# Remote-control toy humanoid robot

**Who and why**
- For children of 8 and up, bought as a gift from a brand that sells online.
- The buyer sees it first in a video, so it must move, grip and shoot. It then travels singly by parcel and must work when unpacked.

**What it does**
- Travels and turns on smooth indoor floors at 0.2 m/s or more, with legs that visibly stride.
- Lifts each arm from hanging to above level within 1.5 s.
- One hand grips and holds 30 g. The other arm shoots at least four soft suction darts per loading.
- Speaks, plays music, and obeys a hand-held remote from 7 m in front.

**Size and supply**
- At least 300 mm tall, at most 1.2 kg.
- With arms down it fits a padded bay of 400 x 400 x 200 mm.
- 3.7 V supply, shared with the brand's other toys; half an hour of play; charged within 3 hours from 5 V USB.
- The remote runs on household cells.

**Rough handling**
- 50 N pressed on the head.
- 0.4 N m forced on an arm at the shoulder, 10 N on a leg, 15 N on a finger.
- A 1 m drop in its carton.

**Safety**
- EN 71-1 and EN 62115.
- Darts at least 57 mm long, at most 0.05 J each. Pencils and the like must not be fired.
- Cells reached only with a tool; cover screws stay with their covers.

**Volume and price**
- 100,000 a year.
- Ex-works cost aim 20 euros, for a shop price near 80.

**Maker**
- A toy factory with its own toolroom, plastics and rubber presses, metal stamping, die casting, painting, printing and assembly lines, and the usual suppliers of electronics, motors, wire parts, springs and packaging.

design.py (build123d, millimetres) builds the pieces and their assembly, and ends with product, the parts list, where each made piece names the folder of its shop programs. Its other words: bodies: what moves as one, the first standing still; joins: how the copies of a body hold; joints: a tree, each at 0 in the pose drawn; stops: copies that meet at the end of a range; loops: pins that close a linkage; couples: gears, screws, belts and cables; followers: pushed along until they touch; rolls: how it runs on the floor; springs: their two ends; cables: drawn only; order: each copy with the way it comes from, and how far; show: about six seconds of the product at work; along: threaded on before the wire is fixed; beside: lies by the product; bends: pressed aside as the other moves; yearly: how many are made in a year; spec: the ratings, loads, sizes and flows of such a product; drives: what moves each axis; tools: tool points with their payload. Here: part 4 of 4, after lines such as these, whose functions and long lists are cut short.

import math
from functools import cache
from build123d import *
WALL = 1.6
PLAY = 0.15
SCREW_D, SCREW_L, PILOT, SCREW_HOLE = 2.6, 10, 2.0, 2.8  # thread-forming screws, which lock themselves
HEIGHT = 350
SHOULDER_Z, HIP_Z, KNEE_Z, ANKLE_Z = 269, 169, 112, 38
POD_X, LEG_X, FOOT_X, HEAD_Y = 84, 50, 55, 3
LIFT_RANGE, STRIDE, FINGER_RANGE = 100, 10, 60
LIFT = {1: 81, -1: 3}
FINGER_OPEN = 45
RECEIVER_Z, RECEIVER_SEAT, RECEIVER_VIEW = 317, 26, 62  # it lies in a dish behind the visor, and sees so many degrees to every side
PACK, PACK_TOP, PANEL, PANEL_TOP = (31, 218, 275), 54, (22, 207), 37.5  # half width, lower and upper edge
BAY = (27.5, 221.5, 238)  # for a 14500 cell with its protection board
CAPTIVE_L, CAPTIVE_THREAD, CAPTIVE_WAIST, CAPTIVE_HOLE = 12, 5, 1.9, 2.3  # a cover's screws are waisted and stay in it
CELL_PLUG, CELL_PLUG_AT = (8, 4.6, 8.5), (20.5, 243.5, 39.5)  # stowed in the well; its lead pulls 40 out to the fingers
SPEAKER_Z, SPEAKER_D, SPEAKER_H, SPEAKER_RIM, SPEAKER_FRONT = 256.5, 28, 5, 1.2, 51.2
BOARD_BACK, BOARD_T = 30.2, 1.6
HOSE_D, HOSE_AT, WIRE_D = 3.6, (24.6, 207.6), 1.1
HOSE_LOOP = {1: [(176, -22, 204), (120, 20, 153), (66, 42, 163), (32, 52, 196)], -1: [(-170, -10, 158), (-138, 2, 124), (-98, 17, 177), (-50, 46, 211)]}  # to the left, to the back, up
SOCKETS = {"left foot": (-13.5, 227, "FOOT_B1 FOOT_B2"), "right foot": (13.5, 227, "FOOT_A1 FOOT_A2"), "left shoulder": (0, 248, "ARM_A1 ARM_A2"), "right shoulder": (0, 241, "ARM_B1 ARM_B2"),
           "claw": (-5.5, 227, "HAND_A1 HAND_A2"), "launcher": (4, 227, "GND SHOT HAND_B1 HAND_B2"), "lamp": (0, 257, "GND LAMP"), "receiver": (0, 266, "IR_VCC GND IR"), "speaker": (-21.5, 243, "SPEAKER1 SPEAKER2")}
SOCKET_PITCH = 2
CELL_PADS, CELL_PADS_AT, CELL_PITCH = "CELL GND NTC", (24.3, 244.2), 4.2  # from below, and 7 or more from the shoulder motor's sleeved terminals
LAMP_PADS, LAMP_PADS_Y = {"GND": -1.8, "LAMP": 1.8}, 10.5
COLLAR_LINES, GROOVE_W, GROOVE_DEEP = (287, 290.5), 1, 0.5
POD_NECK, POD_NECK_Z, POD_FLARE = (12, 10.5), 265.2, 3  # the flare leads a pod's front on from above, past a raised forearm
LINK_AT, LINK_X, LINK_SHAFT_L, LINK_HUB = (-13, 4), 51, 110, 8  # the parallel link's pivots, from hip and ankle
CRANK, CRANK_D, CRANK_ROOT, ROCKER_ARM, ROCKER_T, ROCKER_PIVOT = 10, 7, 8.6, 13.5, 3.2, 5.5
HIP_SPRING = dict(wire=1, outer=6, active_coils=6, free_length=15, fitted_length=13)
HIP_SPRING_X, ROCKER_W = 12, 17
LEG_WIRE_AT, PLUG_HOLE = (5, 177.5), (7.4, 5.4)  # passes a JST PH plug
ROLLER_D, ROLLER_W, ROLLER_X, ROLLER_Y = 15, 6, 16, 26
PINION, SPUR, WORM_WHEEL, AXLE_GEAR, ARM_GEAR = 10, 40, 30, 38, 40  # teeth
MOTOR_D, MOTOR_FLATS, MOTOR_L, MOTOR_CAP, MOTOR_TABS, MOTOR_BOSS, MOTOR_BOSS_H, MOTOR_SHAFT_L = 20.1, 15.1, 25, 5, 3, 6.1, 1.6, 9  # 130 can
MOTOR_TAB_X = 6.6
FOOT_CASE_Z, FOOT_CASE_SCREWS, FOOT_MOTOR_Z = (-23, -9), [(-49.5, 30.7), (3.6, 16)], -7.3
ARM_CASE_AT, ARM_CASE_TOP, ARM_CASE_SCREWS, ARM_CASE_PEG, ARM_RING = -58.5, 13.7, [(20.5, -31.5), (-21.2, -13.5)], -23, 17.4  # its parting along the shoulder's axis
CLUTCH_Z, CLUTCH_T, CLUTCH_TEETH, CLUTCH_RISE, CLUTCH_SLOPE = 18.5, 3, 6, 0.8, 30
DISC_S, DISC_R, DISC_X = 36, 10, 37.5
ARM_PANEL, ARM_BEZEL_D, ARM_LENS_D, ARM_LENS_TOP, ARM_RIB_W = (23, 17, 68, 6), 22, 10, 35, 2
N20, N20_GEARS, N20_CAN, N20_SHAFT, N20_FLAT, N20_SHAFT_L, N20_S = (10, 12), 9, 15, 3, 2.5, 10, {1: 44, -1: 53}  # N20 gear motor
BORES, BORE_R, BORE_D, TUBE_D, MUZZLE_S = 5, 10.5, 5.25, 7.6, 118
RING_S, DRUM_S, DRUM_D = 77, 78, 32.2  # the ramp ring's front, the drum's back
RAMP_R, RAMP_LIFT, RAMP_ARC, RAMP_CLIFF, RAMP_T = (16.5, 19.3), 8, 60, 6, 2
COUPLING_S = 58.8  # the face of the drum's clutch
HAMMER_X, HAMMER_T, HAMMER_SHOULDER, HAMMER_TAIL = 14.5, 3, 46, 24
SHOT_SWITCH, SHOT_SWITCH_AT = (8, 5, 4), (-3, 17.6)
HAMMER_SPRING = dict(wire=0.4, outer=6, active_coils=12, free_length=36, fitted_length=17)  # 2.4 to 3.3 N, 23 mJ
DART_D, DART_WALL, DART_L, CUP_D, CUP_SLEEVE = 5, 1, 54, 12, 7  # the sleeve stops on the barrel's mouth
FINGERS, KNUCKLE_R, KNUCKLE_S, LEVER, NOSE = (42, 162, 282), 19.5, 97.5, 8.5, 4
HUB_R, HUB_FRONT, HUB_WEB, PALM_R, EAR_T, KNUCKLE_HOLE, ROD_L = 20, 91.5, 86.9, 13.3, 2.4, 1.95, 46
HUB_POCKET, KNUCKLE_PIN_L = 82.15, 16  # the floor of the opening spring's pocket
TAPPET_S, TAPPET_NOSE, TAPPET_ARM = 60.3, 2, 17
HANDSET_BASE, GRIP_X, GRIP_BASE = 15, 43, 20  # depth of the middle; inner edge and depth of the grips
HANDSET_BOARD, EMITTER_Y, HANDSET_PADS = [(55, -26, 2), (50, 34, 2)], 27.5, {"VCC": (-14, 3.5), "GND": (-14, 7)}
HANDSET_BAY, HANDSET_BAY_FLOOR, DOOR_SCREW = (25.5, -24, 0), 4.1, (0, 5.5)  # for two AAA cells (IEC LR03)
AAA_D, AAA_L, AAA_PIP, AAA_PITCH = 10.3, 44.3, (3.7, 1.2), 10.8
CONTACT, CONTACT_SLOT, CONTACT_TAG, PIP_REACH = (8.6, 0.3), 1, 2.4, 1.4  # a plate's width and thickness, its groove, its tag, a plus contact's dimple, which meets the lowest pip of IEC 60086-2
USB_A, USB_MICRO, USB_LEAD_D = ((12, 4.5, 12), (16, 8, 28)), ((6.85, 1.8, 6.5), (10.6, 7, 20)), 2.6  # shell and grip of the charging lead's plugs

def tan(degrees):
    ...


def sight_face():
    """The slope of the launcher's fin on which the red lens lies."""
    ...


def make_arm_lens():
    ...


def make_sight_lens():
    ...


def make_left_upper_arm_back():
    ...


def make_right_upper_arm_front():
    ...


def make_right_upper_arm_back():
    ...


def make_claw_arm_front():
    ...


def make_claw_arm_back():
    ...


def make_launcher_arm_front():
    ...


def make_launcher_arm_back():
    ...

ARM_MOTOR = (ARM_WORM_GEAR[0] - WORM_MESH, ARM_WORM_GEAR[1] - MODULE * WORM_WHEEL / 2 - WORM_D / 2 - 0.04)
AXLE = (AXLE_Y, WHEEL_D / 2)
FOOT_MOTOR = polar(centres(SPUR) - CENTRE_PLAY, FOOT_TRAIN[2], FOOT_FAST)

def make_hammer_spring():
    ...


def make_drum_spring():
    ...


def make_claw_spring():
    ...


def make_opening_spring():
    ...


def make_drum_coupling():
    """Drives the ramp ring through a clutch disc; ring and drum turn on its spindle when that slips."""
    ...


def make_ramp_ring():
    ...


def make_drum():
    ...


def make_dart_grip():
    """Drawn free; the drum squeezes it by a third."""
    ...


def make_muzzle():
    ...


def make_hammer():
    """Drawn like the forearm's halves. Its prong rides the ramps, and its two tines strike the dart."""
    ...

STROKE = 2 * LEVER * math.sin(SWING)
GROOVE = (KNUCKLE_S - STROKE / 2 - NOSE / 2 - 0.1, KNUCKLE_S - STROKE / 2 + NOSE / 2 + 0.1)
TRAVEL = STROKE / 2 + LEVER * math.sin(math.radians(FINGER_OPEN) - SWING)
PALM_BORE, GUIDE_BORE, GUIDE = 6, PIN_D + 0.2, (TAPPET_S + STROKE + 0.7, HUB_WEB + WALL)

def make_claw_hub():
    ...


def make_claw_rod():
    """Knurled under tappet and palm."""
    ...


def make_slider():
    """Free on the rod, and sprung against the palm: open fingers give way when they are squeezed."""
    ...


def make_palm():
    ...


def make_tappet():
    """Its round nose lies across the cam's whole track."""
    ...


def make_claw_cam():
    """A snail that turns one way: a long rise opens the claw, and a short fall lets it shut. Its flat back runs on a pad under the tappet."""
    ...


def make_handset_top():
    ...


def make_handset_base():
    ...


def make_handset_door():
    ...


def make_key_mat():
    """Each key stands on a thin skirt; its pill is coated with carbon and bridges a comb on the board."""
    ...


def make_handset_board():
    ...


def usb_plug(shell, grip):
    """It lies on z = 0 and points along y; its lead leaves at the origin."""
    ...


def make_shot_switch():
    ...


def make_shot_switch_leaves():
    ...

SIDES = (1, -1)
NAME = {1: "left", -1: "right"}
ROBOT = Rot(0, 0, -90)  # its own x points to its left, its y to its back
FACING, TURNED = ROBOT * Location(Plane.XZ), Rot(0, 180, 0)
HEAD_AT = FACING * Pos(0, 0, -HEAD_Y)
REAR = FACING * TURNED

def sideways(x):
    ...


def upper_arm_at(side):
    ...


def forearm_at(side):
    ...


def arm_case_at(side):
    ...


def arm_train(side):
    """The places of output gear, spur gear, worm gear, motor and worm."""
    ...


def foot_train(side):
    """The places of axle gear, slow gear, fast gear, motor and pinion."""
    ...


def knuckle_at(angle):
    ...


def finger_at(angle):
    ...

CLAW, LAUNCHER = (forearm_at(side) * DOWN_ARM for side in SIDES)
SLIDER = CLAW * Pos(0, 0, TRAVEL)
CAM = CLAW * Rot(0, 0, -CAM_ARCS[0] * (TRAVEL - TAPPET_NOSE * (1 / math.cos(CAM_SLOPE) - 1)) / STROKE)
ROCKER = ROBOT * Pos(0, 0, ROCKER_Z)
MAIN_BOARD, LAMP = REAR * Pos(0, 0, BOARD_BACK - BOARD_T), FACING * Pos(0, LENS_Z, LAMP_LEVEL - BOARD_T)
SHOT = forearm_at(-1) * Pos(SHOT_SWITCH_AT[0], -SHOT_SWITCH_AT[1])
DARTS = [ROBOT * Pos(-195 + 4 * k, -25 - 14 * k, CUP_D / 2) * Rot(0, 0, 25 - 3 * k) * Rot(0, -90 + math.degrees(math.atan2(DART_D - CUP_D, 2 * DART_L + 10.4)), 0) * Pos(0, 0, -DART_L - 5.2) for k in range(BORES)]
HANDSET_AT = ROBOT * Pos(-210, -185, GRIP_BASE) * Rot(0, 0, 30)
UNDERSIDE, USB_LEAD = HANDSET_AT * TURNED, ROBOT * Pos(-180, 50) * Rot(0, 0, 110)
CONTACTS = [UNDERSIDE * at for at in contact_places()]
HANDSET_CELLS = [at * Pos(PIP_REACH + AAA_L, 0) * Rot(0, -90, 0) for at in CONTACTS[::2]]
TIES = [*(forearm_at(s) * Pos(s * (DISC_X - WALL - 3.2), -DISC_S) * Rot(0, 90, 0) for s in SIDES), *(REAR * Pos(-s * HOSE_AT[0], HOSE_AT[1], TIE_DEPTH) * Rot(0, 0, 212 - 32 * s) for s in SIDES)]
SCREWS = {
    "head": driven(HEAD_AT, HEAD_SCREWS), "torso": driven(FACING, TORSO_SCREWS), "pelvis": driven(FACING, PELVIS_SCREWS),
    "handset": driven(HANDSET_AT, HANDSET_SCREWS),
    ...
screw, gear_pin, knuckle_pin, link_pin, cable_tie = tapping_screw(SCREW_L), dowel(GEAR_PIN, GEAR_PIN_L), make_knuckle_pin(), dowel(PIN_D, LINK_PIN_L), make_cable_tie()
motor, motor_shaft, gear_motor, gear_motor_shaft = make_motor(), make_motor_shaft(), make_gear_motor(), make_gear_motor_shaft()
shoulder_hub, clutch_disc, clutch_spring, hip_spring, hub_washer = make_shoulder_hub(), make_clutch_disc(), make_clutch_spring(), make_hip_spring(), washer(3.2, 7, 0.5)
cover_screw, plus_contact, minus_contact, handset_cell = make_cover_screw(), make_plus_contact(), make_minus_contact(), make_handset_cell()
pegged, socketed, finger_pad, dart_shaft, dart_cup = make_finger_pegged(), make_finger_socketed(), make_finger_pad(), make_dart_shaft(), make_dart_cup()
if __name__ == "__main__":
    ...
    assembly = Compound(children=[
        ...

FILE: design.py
        upper_arm_at(1) * TURNED * make_left_upper_arm_back(),  # Left upper arm back-1
        upper_arm_at(-1) * make_right_upper_arm_front(),  # Right upper arm front-1
        upper_arm_at(-1) * TURNED * make_right_upper_arm_back(),  # Right upper arm back-1
        forearm_at(1) * make_claw_arm_front(),  # Claw arm front-1
        forearm_at(1) * TURNED * make_claw_arm_back(),  # Claw arm back-1
        forearm_at(1) * Pos(0, -DISC_S, ARM_LENS_TOP - GROOVE_DEEP) * make_arm_lens(),  # Arm lens-1
        forearm_at(-1) * make_launcher_arm_front(),  # Launcher arm front-1
        forearm_at(-1) * TURNED * make_launcher_arm_back(),  # Launcher arm back-1
        forearm_at(-1) * sight_face() * Pos(0, 0, -0.5) * make_sight_lens(),  # Sight lens-1
        *[at * Pos(0, 0, N20_S[s]) * gear_motor for s, at in zip(SIDES, (CLAW, LAUNCHER))],  # Gear motor
        *[at * Pos(0, 0, N20_S[s]) * gear_motor_shaft for s, at in zip(SIDES, (CAM, LAUNCHER))],  # Gear motor shaft
        LAUNCHER * make_drum_coupling(),  # Drum coupling-1
        LAUNCHER * Pos(0, 0, COUPLING_S) * clutch_disc,  # Clutch disc-3
        LAUNCHER * Pos(0, 0, COUPLING_S + CLUTCH_T) * make_drum_spring(),  # Drum spring-1
        LAUNCHER * Pos(0, 0, DRUM_S + RAMP_T) * hub_washer,  # Hub washer-3
        LAUNCHER * make_ramp_ring(),  # Ramp ring-1
        LAUNCHER * Pos(0, 0, RING_S) * make_dart_grip(),  # Dart grip-1
        LAUNCHER * make_drum(),  # Drum-1
        LAUNCHER * make_muzzle(),  # Muzzle-1
        forearm_at(-1) * make_hammer(),  # Hammer-1
        LAUNCHER * Pos(HAMMER_X, 0, HAMMER_SHOULDER - HAMMER_SPRING["fitted_length"]) * make_hammer_spring(),  # Hammer spring-1
        SHOT * make_shot_switch(),  # Shot switch-1
        SHOT * make_shot_switch_leaves(),  # Shot switch leaves-1
        CLAW * make_claw_hub(),  # Claw hub-1
        CAM * make_claw_cam(),  # Claw cam-1
        SLIDER * make_tappet(),  # Tappet-1
        SLIDER * make_slider(),  # Slider-1
        SLIDER * make_palm(),  # Palm-1
        SLIDER * Pos(0, 0, GROOVE[1] + PALM_BORE - ROD_L / 2) * make_claw_rod(),  # Claw rod-1
        SLIDER * Pos(0, 0, TAPPET_S) * make_claw_spring(),  # Claw spring-1
        CLAW * Pos(0, 0, HUB_POCKET) * make_opening_spring(),  # Opening spring-1
        *[finger_at(a) * pegged for a in FINGERS],  # Finger pegged
        *[finger_at(a) * TURNED * socketed for a in FINGERS],  # Finger socketed
        *[finger_at(a) * finger_pad for a in FINGERS],  # Finger pad
        *[knuckle_at(a) * knuckle_pin for a in FINGERS],  # Knuckle pin
        *[at * dart_shaft for at in DARTS],  # Dart shaft
        *[at * Pos(0, 0, DART_L) * dart_cup for at in DARTS],  # Dart cup
        HANDSET_AT * make_handset_top(),  # Handset top-1
        UNDERSIDE * make_handset_base(),  # Handset base-1
        HANDSET_AT * make_handset_board(),  # Handset board-1
        HANDSET_AT * Pos(0, 0, BOARD_T) * make_key_mat(),  # Key mat-1
        UNDERSIDE * Pos(0, 0, HANDSET_BASE) * make_handset_door(),  # Handset door-1
        UNDERSIDE * Pos(*DOOR_SCREW, HANDSET_BASE + WALL) * cover_screw,  # Cover screw-3
        *[at * plus_contact for at in CONTACTS[::2]],  # Plus contact
        *[at * minus_contact for at in CONTACTS[1::2]],  # Minus contact
        *[at * handset_cell for at in HANDSET_CELLS],  # Handset cell
        USB_LEAD * usb_plug(*USB_A),  # USB plug-1
        USB_LEAD * Pos(-16, 0) * usb_plug(*USB_MICRO),  # Micro USB plug-1
        *[at * screw for places in SCREWS.values() for at in places],  # Screw
        *[at * cable_tie for at in TIES],  # Cable tie
    ])


# ======== The product

def copies(name, *numbers):
    return [f"{name}-{n}" for n in numbers]


def ones(*names):
    return [f"{name}-1" for name in names]


def screws(key):
    first = 1 + sum(map(len, list(SCREWS.values())[:list(SCREWS).index(key)]))
    return copies("Screw", *range(first, first + len(SCREWS[key])))


def spot(frame, *xyz):
    return [round(c, 3) for c in (frame * Pos(*xyz)).position]


def way(frame, *xyz):
    return [round(c, 5) for c in (frame * Pos(*xyz)).position - frame.position]


def made(material, finish, *names):
    return {name: {"folder": name.lower().replace(" ", "_"), "material": material, "finish": finish} for name in names}


def hinge(name, on, frame, turn=1, moves=None, **more):
    """A hinge about a frame's z."""
    return {"name": name, "type": "hinge", "on": on, "moves": moves or name, "at": spot(frame, 0, 0, 0), "axis": way(frame, 0, 0, turn), **more}


def put(what, frame=Location(), out=(0, 0, 1), travel=60):
    return {"put": [what] if isinstance(what, str) else what, "from": way(frame, *out), "travel": travel}


def group(name, first, *steps):
    return {"group": name, "steps": [{"put": [first] if isinstance(first, str) else first}, *steps]}


def drive_in(key):
    return put(screws(key), SCREWS[key][0])


def hook_in(what, edge):
    """A cover goes in toes first, and swings down about its edge."""
    return {**put(what, edge, travel=30), "turn": {"at": spot(edge, 0, -PLAY, 0), "axis": way(edge, 1, 0, 0), "angle": 45}}


def tie_on(*numbers):
    return {"put": copies("Cable tie", *numbers), "in_place": "tied"}


RED, BLACK, WHITE = "#c8141e plastic", "#111113 gloss plastic", "white plastic"
HALVES = [f"{NAME[s].title()} {link} {half}" for s in SIDES for links, halves in ((("thigh", "shin", "foot"), ("outer", "inner")), (("pod",), ("front", "back"))) for link in links for half in halves]
MOTOR = {"bought": "small brushed DC motor 130, 3.7 V, 13000 rpm, with knurled shaft and suppression capacitor", "material": "steel", "finish": "zinc steel"}
GEAR_MOTOR = {"bought": "N20 gear motor with its gearbox, 3 V, 30 rpm, 0.06 N m, 0.6 A stalled", "material": "steel", "finish": "zinc steel"}
LEAF_SWITCH = {"bought": "leaf switch, normally open, 12 V 0.1 A"}
PIECES = {
    **made("ABS", BLACK, "Torso front", "Torso back", "Cell cover", "Speaker clamp", "Head front", "Head back", "Pelvis front", "Pelvis back", *HALVES, "Knee cap", "Ankle cap", "Sole",
           "Claw arm front", "Claw arm back", "Launcher arm front", "Launcher arm back"),
    **made("ABS", RED, "Collar", "Belt", "Left thigh plate", "Right thigh plate", "Ear disc", "Muzzle", "Claw hub", "Palm"),
    **made("ABS", "#b9bbc0 plastic", "Left upper arm front", "Left upper arm back", "Right upper arm front", "Right upper arm back", "Finger pegged", "Finger socketed"),
    **made("ABS", WHITE, "Foot case", "Foot case lid", "Arm case", "Arm case lid", "Handset top", "Handset base", "Handset door"),
    **made("silicone", "black rubber", "Key mat"),
    **made("ABS", "#e8502a plastic", "Drum"),
    **made("PC", "#16161c gloss plastic", "Visor"),  # smoked: black to the eye, clear to infrared
    **made("PC", "translucent red plastic", "Chest lens", "Sight lens", "Arm lens"),
    **made("acetal (POM)", WHITE, "Spur gear", "Worm gear", "Axle gear", "Pinion", "Shoulder hub", "Clutch disc", "Wheel", "Roller", "Rocker", "Ramp ring", "Claw cam", "Slider"),
    **made("PA6", WHITE, "Hammer", "Tappet", "Drum coupling"),  # they slide on acetal
    **made("acetal (POM)", "black plastic", "Leg link"),
    **made("PA6-GF30", "black plastic", "Shoulder gear", "Output gear"),
    **made("foam", "black rubber", "Dart grip"),
    **made("TPE", "black rubber", "Tyre", "Finger pad"),
    **made("TPE", "red rubber", "Dart cup"),
    **made("PP", "#f0c828 plastic", "Dart shaft"),
    **made("mild steel S235", "zinc steel", "Axle", "Roller axle", "Stay pin", "Ankle pin", "Claw rod", "Knuckle pin"),
    **made("steel C45", "zinc steel", "Hip shaft", "Link shaft"),
    **made("spring steel", "steel", "Hip spring", "Clutch spring", "Drum spring", "Hammer spring", "Claw spring", "Opening spring"),
    **made("FR4", "green", "Main board", "Lamp board", "Handset board"),
    "Motor": {**MOTOR, "grams": 16.6}, "Motor shaft": {**MOTOR, "grams": 0.27},
    "Gear motor": {**GEAR_MOTOR, "grams": 9.3}, "Gear motor shaft": {**GEAR_MOTOR, "grams": 0.7},
    "Worm": {"bought": "worm, module 0.5, single start, 6 x 10, for a 2 mm shaft", "material": "acetal (POM)", "finish": WHITE, "grams": 0.25},
    "Shot switch": {**LEAF_SWITCH, "material": "ABS", "finish": "black plastic", "grams": 0.3}, "Shot switch leaves": {**LEAF_SWITCH, "material": "phosphor bronze", "finish": "brass", "grams": 0.1, "flexible": True},
    "Loudspeaker": {"bought": "mylar loudspeaker 28 mm, 8 ohm, 0.5 W", "material": "steel", "finish": "zinc steel", "grams": 5},
    "Cell": {"bought": "lithium-ion pack 14500, 3.7 V 600 mAh, with protection circuit, thermistor and plug", "material": "steel", "finish": "blue plastic", "grams": 20},
    "Cell plug": {"bought": "keyed wire-to-wire plug and socket, 3 poles, pitch 2, 3 A", "material": "PA6", "finish": WHITE, "grams": 0.4},
    "Cover screw": {"bought": "captive thread-forming screw 2.6 x 12, waisted", "material": "steel", "finish": "zinc steel", "grams": 0.5,
                    "threads": [{"male": True, "d": SCREW_D, "pitch": -0.9, "from": [0, 0, CAPTIVE_THREAD - CAPTIVE_L], "to": [0, 0, -CAPTIVE_L]}]},
    "Handset cell": {"bought": "CELL AAA"},
    "Plus contact": {"bought": f"AAA cell contact, plus, nickel-plated, with a dimple {PIP_REACH} high and solder tag", "material": "spring steel", "finish": "steel", "grams": 0.2},
    "Minus contact": {"bought": "AAA cell contact, minus, nickel-plated, with conical spring and solder tag", "material": "spring steel", "finish": "steel", "grams": 0.3, "flexible": True},
    "USB plug": {"bought": "charging lead's USB A plug", "material": "PVC", "finish": "black plastic", "grams": 6},
    "Micro USB plug": {"bought": "charging lead's USB micro-B plug", "material": "PVC", "finish": "black plastic", "grams": 2},
    "Cell pad": {"bought": "self-adhesive foam pad 34 x 10 x 2.5", "material": "foam", "finish": "black rubber", "grams": 0.1},
    "Infrared receiver": {"bought": "infrared receiver 38 kHz, 2.7 to 5.5 V", "material": "epoxy", "finish": "black plastic", "grams": 0.4},
    "Cable tie": {"bought": "cable tie 2.5 x 100, its tail cut off", "material": "PA6", "finish": "black plastic", "grams": 0.15},
    "Screw": {"bought": "TAPPING 2.6x10"}, "Hub washer": {"bought": "ISO7089 M3"}, "Retaining ring": {"bought": "DIN6799 4"},
    "Gear pin": {"bought": "ISO2338 2x14"}, "Link pin": {"bought": "ISO2338 3x20"},
}
PIECES["Speaker clamp"]["flexible"] = True

BODIES = {"torso": ["Torso front-1"], "rocker": ["Rocker-1"]}
JOINS = [[a, b, "glue"] for a, b in (
    ones("Collar", "Torso front"), ones("Chest lens", "Torso front"), ones("Cell pad", "Cell cover"), ones("Visor", "Head front"), ones("Infrared receiver", "Head front"),
    ("Ear disc-1", "Head front-1"), ("Ear disc-2", "Head front-1"), ones("Belt", "Pelvis front"), ones("Arm lens", "Claw arm front"), ones("Sight lens", "Launcher arm front"), ones("Shot switch", "Launcher arm front"))]
JOINS += [[a, b, "press"] for a, b in (("Drum coupling-1", "Gear motor shaft-2"), ones("Claw cam", "Gear motor shaft"), ones("Tappet", "Claw rod"), ones("Palm", "Claw rod"), ones("Key mat", "Handset top"))]
JOINS += [[f"{pole} contact-{n}", "Handset base-1", "glue"] for pole in ("Plus", "Minus") for n in (1, 2)]  # hot melt over each soldered tag
JOINS += [[f"Dart cup-{k + 1}", f"Dart shaft-{k + 1}", "overmould"] for k in range(BORES)]
JOINTS, LOOPS, COUPLES, SPRINGS, STOPS, DRIVES, ORDER, LEG_STEPS = [hinge("rocker", "torso", ROCKER)], [], [], [], [], [], [], []
X = sideways(0)
# Each thigh's peg lies in a fork of the rocker, so the legs swing against each other; these are no gears, and the ratio is that of mid-stride
COUPLES += [{"follows": "rocker", "drive": "left hip", "ratio": CRANK / ROCKER_ARM, "between": ones("Rocker", "Left thigh inner")},
            {"follows": "right hip", "drive": "rocker", "ratio": -ROCKER_ARM / CRANK, "between": ones("Right thigh inner", "Rocker")}]

for n, s in enumerate(SIDES, 1):
    side, Side, two = NAME[s], NAME[s].title(), (2 * n - 1, 2 * n)
    forearm_halves = ones(*(f"{'Claw' if s > 0 else 'Launcher'} arm {half}" for half in ("front", "back")))
    thigh_outer, thigh_inner, shin_outer, shin_inner, foot_outer, foot_inner = ones(*(f"{Side} {link} {half}" for link in ("thigh", "shin", "foot") for half in ("outer", "inner")))
    slow, fast, spur, roller_axle, stay = *copies("Spur gear", *two), *(f"{name}-{n}" for name in ("Shoulder gear", "Roller axle", "Stay pin"))
    foot_pins, arm_pins = copies("Gear pin", *two), copies("Gear pin", two[0] + 4, two[1] + 4)
    wheels, tyres, rollers, knee_caps, ankle_caps = (copies(name, *two) for name in ("Wheel", "Tyre", "Roller", "Knee cap", "Ankle cap"))
    out, inward, case, train, wheelwork = (0, 0, s), (0, 0, -s), arm_case_at(s), arm_train(s), foot_train(s)

    BODIES.update({
        f"{side} leg": [thigh_outer, thigh_inner, shin_outer, shin_inner, f"{Side} thigh plate-1", f"Ankle pin-{n}", *knee_caps, *ankle_caps, *screws(f"{side} thigh"), *screws(f"{side} shin")],
        f"{side} link": [f"Leg link-{n}"],
        f"{side} foot": [foot_outer, foot_inner, f"Sole-{n}", f"Foot case-{n}", f"Foot case lid-{n}", f"Motor-{n}", f"Link pin-{n}", stay, *foot_pins, *screws(f"{side} foot"), *screws(f"{side} foot case")],
        f"{side} wheels": [f"Axle-{n}", f"Axle gear-{n}", *wheels, *tyres], f"{side} rollers": [roller_axle, *rollers],
        f"{side} slow gear": [slow], f"{side} fast gear": [fast], f"{side} foot rotor": [f"Motor shaft-{n}", f"Pinion-{n}"],
        # The output gear turns with the arm only until the clutch between them slips
        f"{side} arm": [*ones(f"{Side} upper arm front", f"{Side} upper arm back"), *forearm_halves, f"Gear motor-{n}", *(f"{name}-{n}" for name in ("Cable tie", "Shoulder hub", "Output gear", "Clutch disc", "Clutch spring", "Hub washer")),
                        *screws(f"{side} hub"), *screws(f"{side} upper arm"), *screws(f"{side} forearm")],
        f"{side} spur gear": [spur], f"{side} worm gear": [f"Worm gear-{n}"], f"{side} shoulder rotor": [f"Motor shaft-{n + 2}", f"Worm-{n}"]})
    JOINS += [[f"{Side} thigh plate-1", thigh_outer, "glue"]]  # a spot of hot melt: the plate prises off its pegs to reach the retaining ring
    JOINS += [[a, b, "glue"] for a, b in (*zip(knee_caps, (thigh_outer, thigh_inner)), *zip(ankle_caps, (shin_outer, shin_inner)))]
    JOINS += [[a, b, "press"] for a, b in (
        *zip(tyres, wheels), *((w, f"Axle-{n}") for w in (*wheels, f"Axle gear-{n}")), *((r, roller_axle) for r in rollers),
        (f"Pinion-{n}", f"Motor shaft-{n}"), (f"Worm-{n}", f"Motor shaft-{n + 2}"))]
    JOINTS += [
        hinge(f"{side} hip", "torso", sideways(s * LEG_X) * Pos(0, HIP_Z), moves=f"{side} leg", range=[-STRIDE, STRIDE], holds_by="load"),  # the wheels swing the leg; every move ends with a short glide, in which the rocker's springs centre it
        hinge(f"{side} ankle", f"{side} leg", sideways(s * FOOT_X) * Pos(0, ANKLE_Z), moves=f"{side} foot", range=[-STRIDE, STRIDE]),
        hinge(f"{side} link", "torso", sideways(s * LINK_X) * Pos(LINK_AT[0], HIP_Z + LINK_AT[1]), range=[-STRIDE, STRIDE]),
        hinge(f"{side} wheels", f"{side} foot", sideways(s * FOOT_X) * Pos(*AXLE)), hinge(f"{side} rollers", f"{side} foot", sideways(s * FOOT_X) * Pos(ROLLER_Y, ROLLER_D / 2)),
        *(hinge(f"{side} {name}", f"{side} foot", frame, -1) for name, frame in zip(("slow gear", "fast gear", "foot rotor"), wheelwork[1:])),
        hinge(f"{side} shoulder", "torso", case * Pos(0, 0, -ARM_CASE_AT), -s, moves=f"{side} arm", range=[-LIFT[s], LIFT_RANGE - LIFT[s]]),
        *(hinge(f"{side} {name}", "torso", frame, -s) for name, frame in zip(("spur gear", "worm gear", "shoulder rotor"), train[1:]))]
    LOOPS += [{"between": [f"{side} link", f"{side} foot"], "at": spot(X, LINK_AT[0], ANKLE_Z + LINK_AT[1], s * LINK_X), "axis": way(X, 0, 0, 1)}]
    COUPLES += [{"follows": f"{side} {follows}", "drive": f"{side} {drive}", "ratio": -wheel_teeth / pinion_teeth, "between": between} for follows, drive, wheel_teeth, pinion_teeth, between in (
        ("slow gear", "wheels", AXLE_GEAR, PINION, [slow, f"Axle gear-{n}"]), ("fast gear", "slow gear", SPUR, PINION, [fast, slow]), ("foot rotor", "fast gear", SPUR, PINION, [f"Pinion-{n}", fast]),
        ("spur gear", "shoulder", ARM_GEAR, PINION, [spur, f"Output gear-{n}"]), ("worm gear", "spur gear", SPUR, PINION, [f"Worm gear-{n}", spur]), ("shoulder rotor", "worm gear", WORM_WHEEL, 1, [f"Worm-{n}", f"Worm gear-{n}"]))]
    SPRINGS += [{"copy": f"Hip spring-{n}", "from": ["rocker", spot(ROCKER, s * HIP_SPRING_X, -ROCKER_W / 2, 0)], "to": ["torso", spot(ROCKER, s * HIP_SPRING_X, -ROCKER_W / 2 - HIP_SPRING["fitted_length"], 0)]}]
    STOPS += [{"joint": f"{side} hip", "at": end, "between": [thigh_inner, "Link shaft-1"]} for end in (-STRIDE, STRIDE)]
    STOPS += [{"joint": f"{side} shoulder", "at": end - LIFT[s], "between": ones(f"{Side} upper arm front", f"{Side} pod {half}")} for end, half in ((0, "front"), (LIFT_RANGE, "back"))]
    # A 130 motor gives 0.7 mN m steadily, 1.3 at 0.75 A and 1.6 at 0.9 A. Feet: 60.8 to 1 at 85%. Shoulders: 480 to 1 at 44%, and the clutch slips at the peak.
    DRIVES += [{"joint": f"{side} wheels", "by": [f"Motor-{n}", f"Motor shaft-{n}"], "rated": 0.036, "peak": 0.066, "speed": 890},
               {"joint": f"{side} shoulder", "by": [f"Motor-{n + 2}", f"Motor shaft-{n + 2}"], "rated": 0.148, "peak": 0.3, "speed": 110}]
    # The thigh is still open when the link's eye goes on its shaft and the foot's lead through its hole.
    LEG_STEPS += [put(f"@{side} shank", X, out, 120), put(thigh_outer, X, out), drive_in(f"{side} thigh"), put(f"Retaining ring-{n}", travel=12), put(f"{Side} thigh plate-1", X, out), put(knee_caps[0], X, out)]
    ORDER += [
        group(f"{side} foot motor", [f"Motor-{n}", f"Motor shaft-{n}"], put(f"Pinion-{n}", wheelwork[3])),
        *(group(f"wheel {k}", f"Wheel-{k}", put(f"Tyre-{k}", X, to)) for k, to in zip(two, (out, inward))),
        group(f"{side} foot gearbox", f"Foot case-{n}", put(foot_pins, X), put(f"Axle gear-{n}", X), put(f"Axle-{n}", X, travel=90), put(slow, X), put(fast, X), put(f"@{side} foot motor", X),
              put(f"Foot case lid-{n}", X), drive_in(f"{side} foot case"), put(stay, X), put(f"@wheel {two[0]}", X, out), put(f"@wheel {two[1]}", X, inward)),
        group(f"{side} rollers", roller_axle, put(rollers[0], X, out), put(rollers[1], X, inward)),
        group(f"{side} chassis", f"Sole-{n}", put(f"@{side} foot gearbox"), put(f"@{side} rollers")),
        group(f"{side} foot", foot_outer, put(f"@{side} chassis", X, inward, 100), put(f"Link pin-{n}", X, inward), put(f"Leg link-{n}", X, inward),
              put(foot_inner, X, inward), drive_in(f"{side} foot")),
        group(f"{side} shank", f"@{side} foot", put(f"Ankle pin-{n}", X, out, 90), put(shin_outer, X, out), put(shin_inner, X, inward), drive_in(f"{side} shin"), put(ankle_caps[0], X, out), put(ankle_caps[1], X, inward)),
        group(f"{side} inner thigh", thigh_inner, put(knee_caps[1], X, inward)),
        group(f"{side} shoulder motor", [f"Motor-{n + 2}", f"Motor shaft-{n + 2}"], put(f"Worm-{n}", train[3])),
        group(f"{side} shoulder output", f"Arm case lid-{n}", put(f"Output gear-{n}", case, (0, 0, -1)), put(f"Clutch disc-{n}", case), put(f"Clutch spring-{n}", case), put(f"Shoulder hub-{n}", case),
              put(f"Hub washer-{n}", case, (0, 0, -1)), drive_in(f"{side} hub")),
        group(f"{side} shoulder gearbox", f"Arm case-{n}", put(arm_pins, case), put(f"@{side} shoulder motor", case), put(f"Worm gear-{n}", case), put(spur, case), put(f"@{side} shoulder output", case), drive_in(f"{side} arm case"))]

FINGER_NAMES = [f"finger {k}" for k in range(1, len(FINGERS) + 1)]
BODIES["left arm"] += [*ones("Arm lens", "Claw hub", "Claw spring", "Opening spring"), *copies("Knuckle pin", 1, 2, 3)]
BODIES["right arm"] += ones("Sight lens", "Shot switch", "Shot switch leaves", "Hammer spring")
BODIES.update({"claw cam": ones("Claw cam", "Gear motor shaft"), "rod": ones("Tappet", "Palm", "Claw rod"), "slider": ["Slider-1"], "hammer": ["Hammer-1"],
               # The drum turns with its coupling only until the clutch between them slips
               "drum": [*ones("Drum coupling", "Drum spring", "Ramp ring", "Dart grip", "Drum", "Muzzle"), "Gear motor shaft-2", "Clutch disc-3", "Hub washer-3", *screws("drum")]})
JOINTS += [hinge("claw cam", "left arm", CLAW * Pos(0, 0, N20_S[1]), -1), hinge("drum", "right arm", LAUNCHER * Pos(0, 0, N20_S[-1])),
           *(hinge(name, "left arm", SLIDER * Pos(0, 0, at), type="slide", range=[round(-TRAVEL, 2), round(STROKE - TRAVEL, 2)]) for name, at in (("rod", TAPPET_S), ("slider", GROOVE[0]))),
           hinge("hammer", "right arm", LAUNCHER * Pos(HAMMER_X, 0, HAMMER_SHOULDER), type="slide", range=[-RAMP_LIFT, 0])]
for n, (name, angle) in enumerate(zip(FINGER_NAMES, FINGERS), 1):
    BODIES[name] = [f"Finger {part}-{n}" for part in ("pegged", "socketed", "pad")]
    JOINS += [[f"Finger pegged-{n}", f"Finger socketed-{n}", "glue"], [f"Knuckle pin-{n}", "Claw hub-1", "press"]]
    JOINTS += [hinge(name, "left arm", knuckle_at(angle), -1, range=[-FINGER_OPEN, FINGER_RANGE - FINGER_OPEN])]
    STOPS += [{"joint": name, "at": end - FINGER_OPEN, "between": [f"Finger pegged-{n}", "Claw hub-1"]} for end in (0, FINGER_RANGE)]
    ORDER += [group(name, f"Finger pegged-{n}", put(f"Finger pad-{n}", finger_at(angle), (0, 0, -1)), put(f"Finger socketed-{n}", finger_at(angle), (0, 0, -1)))]
SPRINGS += [{"copy": "Claw spring-1", "from": ["rod", spot(SLIDER, 0, 0, TAPPET_S)], "to": ["left arm", spot(CLAW, 0, 0, HUB_POCKET - WALL)]},
            {"copy": "Opening spring-1", "from": ["left arm", spot(CLAW, 0, 0, HUB_POCKET)], "to": ["slider", spot(SLIDER, 0, 0, GROOVE[0] - 2)]},
            {"copy": "Hammer spring-1", "from": ["right arm", spot(LAUNCHER, HAMMER_X, 0, HAMMER_SHOULDER - HAMMER_SPRING["fitted_length"])], "to": ["hammer", spot(LAUNCHER, HAMMER_X, 0, HAMMER_SHOULDER)]}]
# With all their guides' friction (0.15, greased) cam and ramps each ask 0.055 N m at their worst; the peak is the stall at 80% of 3.7 V behind the bridge.
DRIVES += [{"joint": joint, "by": [f"Gear motor-{n}", f"Gear motor shaft-{n}"], "rated": 0.06, "peak": 0.18, "speed": 180} for n, joint in ((1, "claw cam"), (2, "drum"))]

BEHIND, LEFT_ARM, RIGHT_ARM = (0, 0, -1), forearm_at(1), forearm_at(-1)
ORDER += [
    *(group(f"dart {k + 1}", f"Dart shaft-{k + 1}", put(f"Dart cup-{k + 1}", at)) for k, at in enumerate(DARTS)),
    group("head", "Head front-1", put("Infrared receiver-1", FACING, BEHIND), put("Head back-1", REAR), drive_in("head"), put("Visor-1", FACING), put("Ear disc-1", X), put("Ear disc-2", X, BEHIND)),
    group("legs", "Hip shaft-1", *(put(f"@{NAME[s]} inner thigh", X, (0, 0, s), 70) for s in SIDES), put("Link shaft-1", X, travel=120), *LEG_STEPS,
          {"put": ["Rocker-1"], "path": [way(FACING, 0, -20, 0), way(REAR, 0, 0, 60)]}),
    group("pelvis", "Pelvis front-1", put("Belt-1", FACING), put(copies("Hip spring", 1, 2), REAR), put("@legs", REAR, travel=120), put("Pelvis back-1", REAR), drive_in("pelvis")),
    group("front", "Torso front-1", put("Chest lens-1", REAR), put("Lamp board-1", REAR), drive_in("lamp"), put("Collar-1", FACING)),
    group("cover", "Cell cover-1", put("Cell pad-1", FACING)),
    group("claw", "Claw hub-1", put("Claw rod-1", CLAW), put("Claw spring-1", CLAW, BEHIND), put("Tappet-1", CLAW, BEHIND), put("Opening spring-1", CLAW), put("Slider-1", CLAW),
          *(step for n, angle in enumerate(FINGERS, 1) for step in (put(f"@finger {n}", CLAW), put(f"Knuckle pin-{n}", knuckle_at(angle), travel=20))), put("Palm-1", CLAW)),
    group("claw drive", ones("Gear motor", "Gear motor shaft"), put("Claw cam-1", CLAW), put("@claw", CLAW)),
    group("claw arm", "Claw arm front-1", put("@claw drive", LEFT_ARM, BEHIND, 100), put("Arm lens-1", LEFT_ARM)),
    group("drum", ["Gear motor-2", "Gear motor shaft-2"], *(put(name, LAUNCHER) for name in ("Drum coupling-1", "Clutch disc-3", *ones("Drum spring", "Ramp ring", "Dart grip", "Drum"), "Hub washer-3")),
          drive_in("drum"), put("Muzzle-1", LAUNCHER)),
    group("hammer", "Hammer-1", put("Hammer spring-1", LAUNCHER, BEHIND)),
    group("launcher", "@drum", put("@hammer", LAUNCHER, BEHIND)),
    group("launcher arm", "Launcher arm front-1", put("@launcher", RIGHT_ARM, BEHIND), put(ones("Shot switch", "Shot switch leaves"), RIGHT_ARM, BEHIND), put("Sight lens-1", RIGHT_ARM))]
for n, (s, tool) in enumerate(zip(SIDES, ("claw", "launcher")), 1):  # an arm is finished and tested with its gearbox, hose and plugs
    side, Side = NAME[s], NAME[s].title()
    ORDER += [group(f"{side} arm", f"@{side} shoulder gearbox", put(f"{Side} upper arm front-1", upper_arm_at(s)), put(f"{Side} upper arm back-1", upper_arm_at(s), BEHIND), drive_in(f"{side} upper arm"),
                    put(f"@{tool} arm", forearm_at(s), travel=80), tie_on(n), put(f"{tool.title()} arm back-1", forearm_at(s), BEHIND), drive_in(f"{side} forearm"))]
# All is laid into the back half, where the board's sockets face up, and each lead is plugged in as its unit comes. The front brings only the lamp's.
ORDER += [{"put": ["Torso back-1"]}, put("Loudspeaker-1", FACING), put("Speaker clamp-1", FACING), drive_in("clamp"), put("Main board-1", FACING), drive_in("board"),
          put(["@head", "@pelvis"], FACING, travel=120), put(["@left arm", "@right arm"], FACING, travel=120), tie_on(3, 4), put("@front", FACING, travel=90), drive_in("torso"),
          put(ones("Cell", "Cell plug"), REAR), hook_in("@cover", REAR * Pos(0, BAY[1], PACK_TOP)), put(copies("Cover screw", 1, 2), REAR)]
for s in SIDES:
    Side = NAME[s].title()
    ORDER += [{"put": [f"{Side} pod front-1"], "path": [way(FACING, 0, 0, POD_NECK[1] - POD_FLARE), way(FACING, 0, 6.5, 6.5), way(FACING, 0, 90, 0)]}, put(f"{Side} pod back-1", REAR), drive_in(f"{NAME[s]} pod")]
ORDER += [group("handset base", "Handset base-1", put([*copies("Plus contact", 1, 2), *copies("Minus contact", 1, 2)], UNDERSIDE)),
          group("handset", "Handset top-1", put("Key mat-1", UNDERSIDE), put("Handset board-1", UNDERSIDE), put("@handset base", UNDERSIDE), drive_in("handset"),
                put(copies("Handset cell", 1, 2), UNDERSIDE), hook_in("Handset door-1", UNDERSIDE * Pos(0, HANDSET_BAY[1], HANDSET_BASE)), put("Cover screw-3", UNDERSIDE)),
          put([*(f"@dart {k + 1}" for k in range(BORES)), "@handset", *ones("USB plug", "Micro USB plug")])]
BESIDE = [*(f"Dart {part}-{k + 1}" for k in range(BORES) for part in ("shaft", "cup")), *ones("Handset top", "Handset base", "Handset board", "Key mat", "Handset door", "USB plug", "Micro USB plug"),
          *(f"{name}-{n}" for name in ("Plus contact", "Minus contact", "Handset cell") for n in (1, 2)), "Cover screw-3", *screws("handset")]


def station(body, p, to):
    return [body, [round(c, 2) for c in p], [round(c, 3) for c in to.normalized()]]


def cable(d, finish, *runs):
    """A cable along straight runs, rounded at its corners. A run: body, frame, points."""
    corners = [(body, (frame * Pos(*p)).position) for body, frame, *points in runs for p in points]
    steps = [b[1] - a[1] for a, b in zip(corners, corners[1:])]
    room = [step.length / (1 if k in (0, len(steps) - 1) else 2) for k, step in enumerate(steps)]
    through = [(*corners[0], steps[0])]
    for k, (body, p) in enumerate(corners[1:-1]):
        a, b = steps[k].normalized(), steps[k + 1].normalized()
        reach = min(4 * d * d * tan(a.get_angle(b) / 2), room[k], room[k + 1])
        through += [(body, p - a * reach, a), (body, p + b * reach, b)]
    through.append((*corners[-1], steps[-1]))
    kept = [here for here, following in zip(through, through[1:]) if (here[1] - following[1]).length > 0.2] + through[-1:]
    return {"d": d, "finish": finish, "through": [station(*here) for here in kept]}


def pin_x(socket, net):
    """Pin 1 is on +x where the socket is on the board's front."""
    x, _, nets = SOCKETS[socket]
    return x + SOCKET_PITCH * (nets.split().index(net) - nets.count(" ") / 2) * (1 if socket == "speaker" else -1)


def plugged(socket, net, depth):
    """The last run of a core, from that depth behind the seam into the pin of its net."""
    x, y = pin_x(socket, net), SOCKETS[socket][1]
    return "torso", REAR, (x, y, depth), (x, y, BOARD_BACK - BOARD_T * (depth < BOARD_BACK))


# Rails: VBAT, 3.0 to 4.2 V from the cell through a resettable fuse that holds 2 A, and VCC behind the slide switch's MOSFET, with 470 uF against the motors' starts.
#   The controller runs both feet, or one shoulder with claw or drum, also in a dance, and ramps each start: 1.5 A at the limits, 2 A at the loudspeaker's peaks, 0.9 A running.
#   VBUS, 5 V 0.3 A from the micro USB socket, feeds only the TP4056 charger, which reads the pack's thermistor. The slide switch cuts all drives.
# Foot motors: DRV8847 U2, limited to 0.75 A each; a pair of wires down each leg.
# Shoulder motors: DRV8847 U3, limited to 0.9 A each; a pair each, with sleeves over the terminals. They run for a set time; at a stop the limit holds the motor, or the clutch slips.
# Claw and drum motors (0.5 A stalled at 80% duty): DRV8847 U4; two cores in the left hose, four in the right, two of them for the shot switch.
#   The drum is parked half a barrel after the last shot, so that all five barrels can be loaded.
#   The claw's cam turns one way while its key is held, and opens and shuts the claw in turn.
# Infrared receiver: three wires up the neck to the controller. Chest lamp: two LEDs, 20 mA from one of its pins. Loudspeaker: the voice chip's bridge.
# Handset: 3 V from two AAA cells, 0.1 A in its infrared pulses; it sleeps until a key is pressed.
# Each lead ends in a JST PH plug, and plug, socket and first core share a colour. Plugs, and the cores in a hose, aren't drawn
COLOURS = {"left foot": "yellow", "right foot": "green", "left shoulder": "orange", "right shoulder": "blue", "GND": "black", "IR": "white", "NTC": "white"}
CABLES = []

for pin, k in enumerate((0.5, -0.5)):
    apart, tab = 1.4 * k, 2 * k * MOTOR_TAB_X
    for s in SIDES:
        side, (y, z), (hole_y, hole_z) = NAME[s], FOOT_MOTOR, LEG_WIRE_AT
        x, u, v = s * FOOT_X + FOOT_MOTOR_Z + MOTOR_L + 2.5, ARM_MOTOR[0] - MOTOR_L - 2, ARM_MOTOR[1] + tab
        foot_net, arm_net = (SOCKETS[f"{side} {unit}"][2].split()[pin] for unit in ("foot", "shoulder"))
        foot_core, arm_core = (f"{'black' if pin else COLOURS[f'{side} {unit}']} plastic" for unit in ("foot", "shoulder"))
        down, up = -s * (4.3 + apart), pin_x(f"{side} shoulder", arm_net)  # a loop of 60 in the belly lets a gearbox be plugged in before it is seated
        CABLES += [
            cable(WIRE_D, foot_core, (f"{side} foot", ROBOT, (x, y + tab, z + 1), (x, y + tab, 33.5), (s * FOOT_X + apart, -6, 33.5), (s * FOOT_X + apart, -6, 47)),
                  (f"{side} leg", ROBOT, (s * LEG_X + apart, -5, 90), (s * 41 + apart, -5.5, 151), (s * 41 + apart, -5.5, hole_z), (s * 40, hole_y + apart, hole_z), (s * 28, hole_y + apart, hole_z + 0.2)),
                  ("torso", ROBOT, (s * 8, hole_y + apart, hole_z), (s * 8, hole_y + apart, SOCKETS[f"{side} foot"][1])), plugged(f"{side} foot", foot_net, 13.5)),
            cable(WIRE_D, arm_core, ("torso", arm_case_at(s), (u, v, -1), (u, v, -10.5), (-s * 10 - 1.5 * pin, v, -10.5)), ("torso", REAR, (down, 238, -10), (down, 214, -10), (up, 214, -0.5 - 2.2 * s)),
                  plugged(f"{side} shoulder", arm_net, -0.5 - 2.2 * s))]
    CABLES += [cable(WIRE_D, ("red plastic", "black plastic")[pin], ("torso", REAR, (-3 * k, SPEAKER_Z - 8.6, SPEAKER_FRONT - 3.8), (-3 * k, SPEAKER_Z - 8.6 + apart, 42)), plugged("speaker", f"SPEAKER{pin + 1}", 42)),
               cable(WIRE_D, ("white plastic", "black plastic")[pin], ("right arm", RIGHT_ARM, (-3, -24.5, apart), (-16, -24.5, apart), (-16, -SHOT_SWITCH_AT[1], apart), (SHOT_SWITCH_AT[0] - SHOT_SWITCH[0] / 2, -SHOT_SWITCH_AT[1], apart)))]
for net, x in LAMP_PADS.items():  # a loop of 65: it is plugged in while the halves are apart
    CABLES += [cable(WIRE_D, f"{COLOURS.get(net, 'red')} plastic", ("torso", LAMP, (x, LAMP_PADS_Y, 0), (x, LAMP_PADS_Y, -3.6)), ("torso", REAR, (-x, 223, -12.8), (pin_x("lamp", net), 223, -5.8)), plugged("lamp", net, -5.8))]
for net in SOCKETS["receiver"][2].split():
    k = -pin_x("receiver", net) / SOCKET_PITCH
    CABLES += [cable(WIRE_D, f"{COLOURS.get(net, 'red')} plastic", ("torso", HEAD_AT, (2 * k, RECEIVER_Z, RECEIVER_SEAT - 7), (2 * k, RECEIVER_Z, 5), (8 + 1.3 * k, 303, 3), (1.3 * k, 287, 0)), plugged("receiver", net, HEAD_Y))]
for k, net in enumerate(CELL_PADS.split(), -1):
    (x, y, low), (pad_x, pad_y), colour = CELL_PLUG_AT, CELL_PADS_AT, f"{COLOURS.get(net, 'red')} plastic"
    x, high, level = x + k * SOCKET_PITCH, low + CELL_PLUG[2], BOARD_BACK + 4.7 - 1.3 * k
    CABLES += [cable(WIRE_D, colour, ("torso", REAR, (x, sum(BAY[1:]) / 2 + 3.6, high + 3.4), (x, y, high + 3.4), (x, y, high))),
               cable(WIRE_D, colour, ("torso", REAR, (x, y, low), (x, y, level), (12.5, 261.5, level), (pad_x, 261.5, level), (pad_x, pad_y + k * CELL_PITCH, level), (pad_x, pad_y + k * CELL_PITCH, BOARD_BACK)))]
for s, tool in zip(SIDES, ("claw", "launcher")):
    (x, y, _), tabs = SOCKETS[tool], N20_GEARS + N20_CAN + 2.5 - N20_S[s]
    hose = cable(HOSE_D, "black rubber", (f"{NAME[s]} arm", forearm_at(s), (s * 1.5, tabs, 0), (s * 11, tabs, 0), (s * 21, -DISC_S, 0), (s * 42, -DISC_S, 0)))
    inner = cable(HOSE_D, "black rubber", ("torso", ROBOT, (s * HOSE_AT[0], 34, HOSE_AT[1]), (s * HOSE_AT[0], -7, HOSE_AT[1])), ("torso", REAR, (x, y, -7), (x, y, BOARD_BACK - BOARD_T)))["through"]
    loop = [Vector(p) for p in (hose["through"][-1][1], *(spot(ROBOT, *p) for p in HOSE_LOOP[s]), inner[0][1])]  # it hangs free, and its first stretch swings with the arm
    hose["through"] += [station(body, p, (p - a).normalized() + (b - p).normalized()) for body, a, p, b in zip((f"{NAME[s]} arm", *["torso"] * 3), loop, loop[1:], loop[2:])] + inner
    CABLES += [hose]
tags = [("torso", at, (-CONTACT[1], 0, -AAA_D / 2 - 3.1), (-CONTACT[1] - 4, 0, -AAA_D / 2 - 3.1)) for at in CONTACTS]
level = HANDSET_BAY_FLOOR - 2.9
CABLES += [cable(WIRE_D, "white plastic", tags[1], (*tags[2][:2], *tags[2][:1:-1]))]  # the cells in series
for tag, reach, (net, (x, y)) in zip((tags[0], tags[3]), (0, 2), HANDSET_PADS.items()):
    out = HANDSET_BAY[0] + 4.2 + reach
    CABLES += [cable(WIRE_D, f"{COLOURS.get(net, 'red')} plastic", (*tag[:3], (-CONTACT[1] - 4.2 - reach, 0, tag[2][2])), ("torso", UNDERSIDE, (out, y, level), (-x, y, WIRE_D / 2)))]
r = USB_LEAD_D / 2  # the charging lead lies in a hank
CABLES += [cable(USB_LEAD_D, "black rubber", ("torso", USB_LEAD, (0, 0, USB_A[1][1] / 2), (0, -50, r), (-34, -50, r), (-34, 56, r), (16, 56, r), (16, -56, 3 * r), (-16, -56, 3 * r), (-16, 0, USB_MICRO[1][1] / 2)))]

product = {
    "name": "Remote-control toy humanoid",
    "yearly": 100000,
    "pieces": PIECES, "bodies": BODIES, "joins": JOINS, "joints": JOINTS, "stops": STOPS, "loops": LOOPS, "couples": COUPLES, "springs": SPRINGS, "drives": DRIVES, "cables": CABLES, "order": ORDER,
    # A finger's nose lies between slider and palm: the slider opens it, and the palm shuts it under the claw spring
    "followers": [{"joint": "rod", "between": ones("Tappet", "Claw cam"), "toward": -1}, {"joint": "slider", "between": ones("Slider", "Palm"), "toward": 1}, {"joint": "hammer", "between": ones("Hammer", "Ramp ring"), "toward": 1},
                  *({"joint": name, "between": [f"Finger pegged-{n}", "Slider-1"], "toward": -1} for n, name in enumerate(FINGER_NAMES, 1))],
    "bends": [ones("Shot switch leaves", "Hammer")],
    "rolls": {"along": way(FACING, 0, 0, 1), "driven_by": "left wheels", "wheels": [[f"{NAME[s]} {name}s", f"{piece}-{2 * n - 1}"] for n, s in enumerate(SIDES, 1) for name, piece in (("wheel", "Tyre"), ("roller", "Roller"))]},
    "tools": [{"on": "Claw hub-1", "at": spot(CLAW, 0, 0, KNUCKLE_S + 35), "payload_kg": 0.03}, {"on": "Drum-1", "at": spot(LAUNCHER, 0, 0, MUZZLE_S), "payload_kg": 0.005}],
    "beside": BESIDE,
    "show": [{"move": {"left wheels": 150, "left hip": -8}, "seconds": 0.6}, {"move": {"left wheels": 300, "left hip": 8}, "seconds": 0.6}, {"move": {"left wheels": 450, "left hip": 0}, "seconds": 0.6},
             {"move": {"left shoulder": -60, "claw cam": 160}, "seconds": 1}, {"move": {"right shoulder": 75}, "seconds": 0.8}, {"light": True, "seconds": 0.3},
             {"move": {"drum": 216}, "seconds": 1.2, "steady": True}, {"move": {"left shoulder": 0, "claw cam": 360}, "seconds": 1.2}, {"move": {"right shoulder": 0}, "seconds": 0.8}],
    "spec": {"size": [None, None, HEIGHT], "grams": 900, "volts": 3.7, "run_hours": 0.5,
             "loads": [{"on": "Head front-1", "newtons": 50, "way": [0, 0, -1], "at": spot(HEAD_AT, 0, HEIGHT, 1)}, {"joint": "left shoulder", "newton_metres": 0.4},  # a child's hand
                       {"joint": "left hip", "newtons": 10}, {"joint": "finger 1", "newtons": 15}]},
}
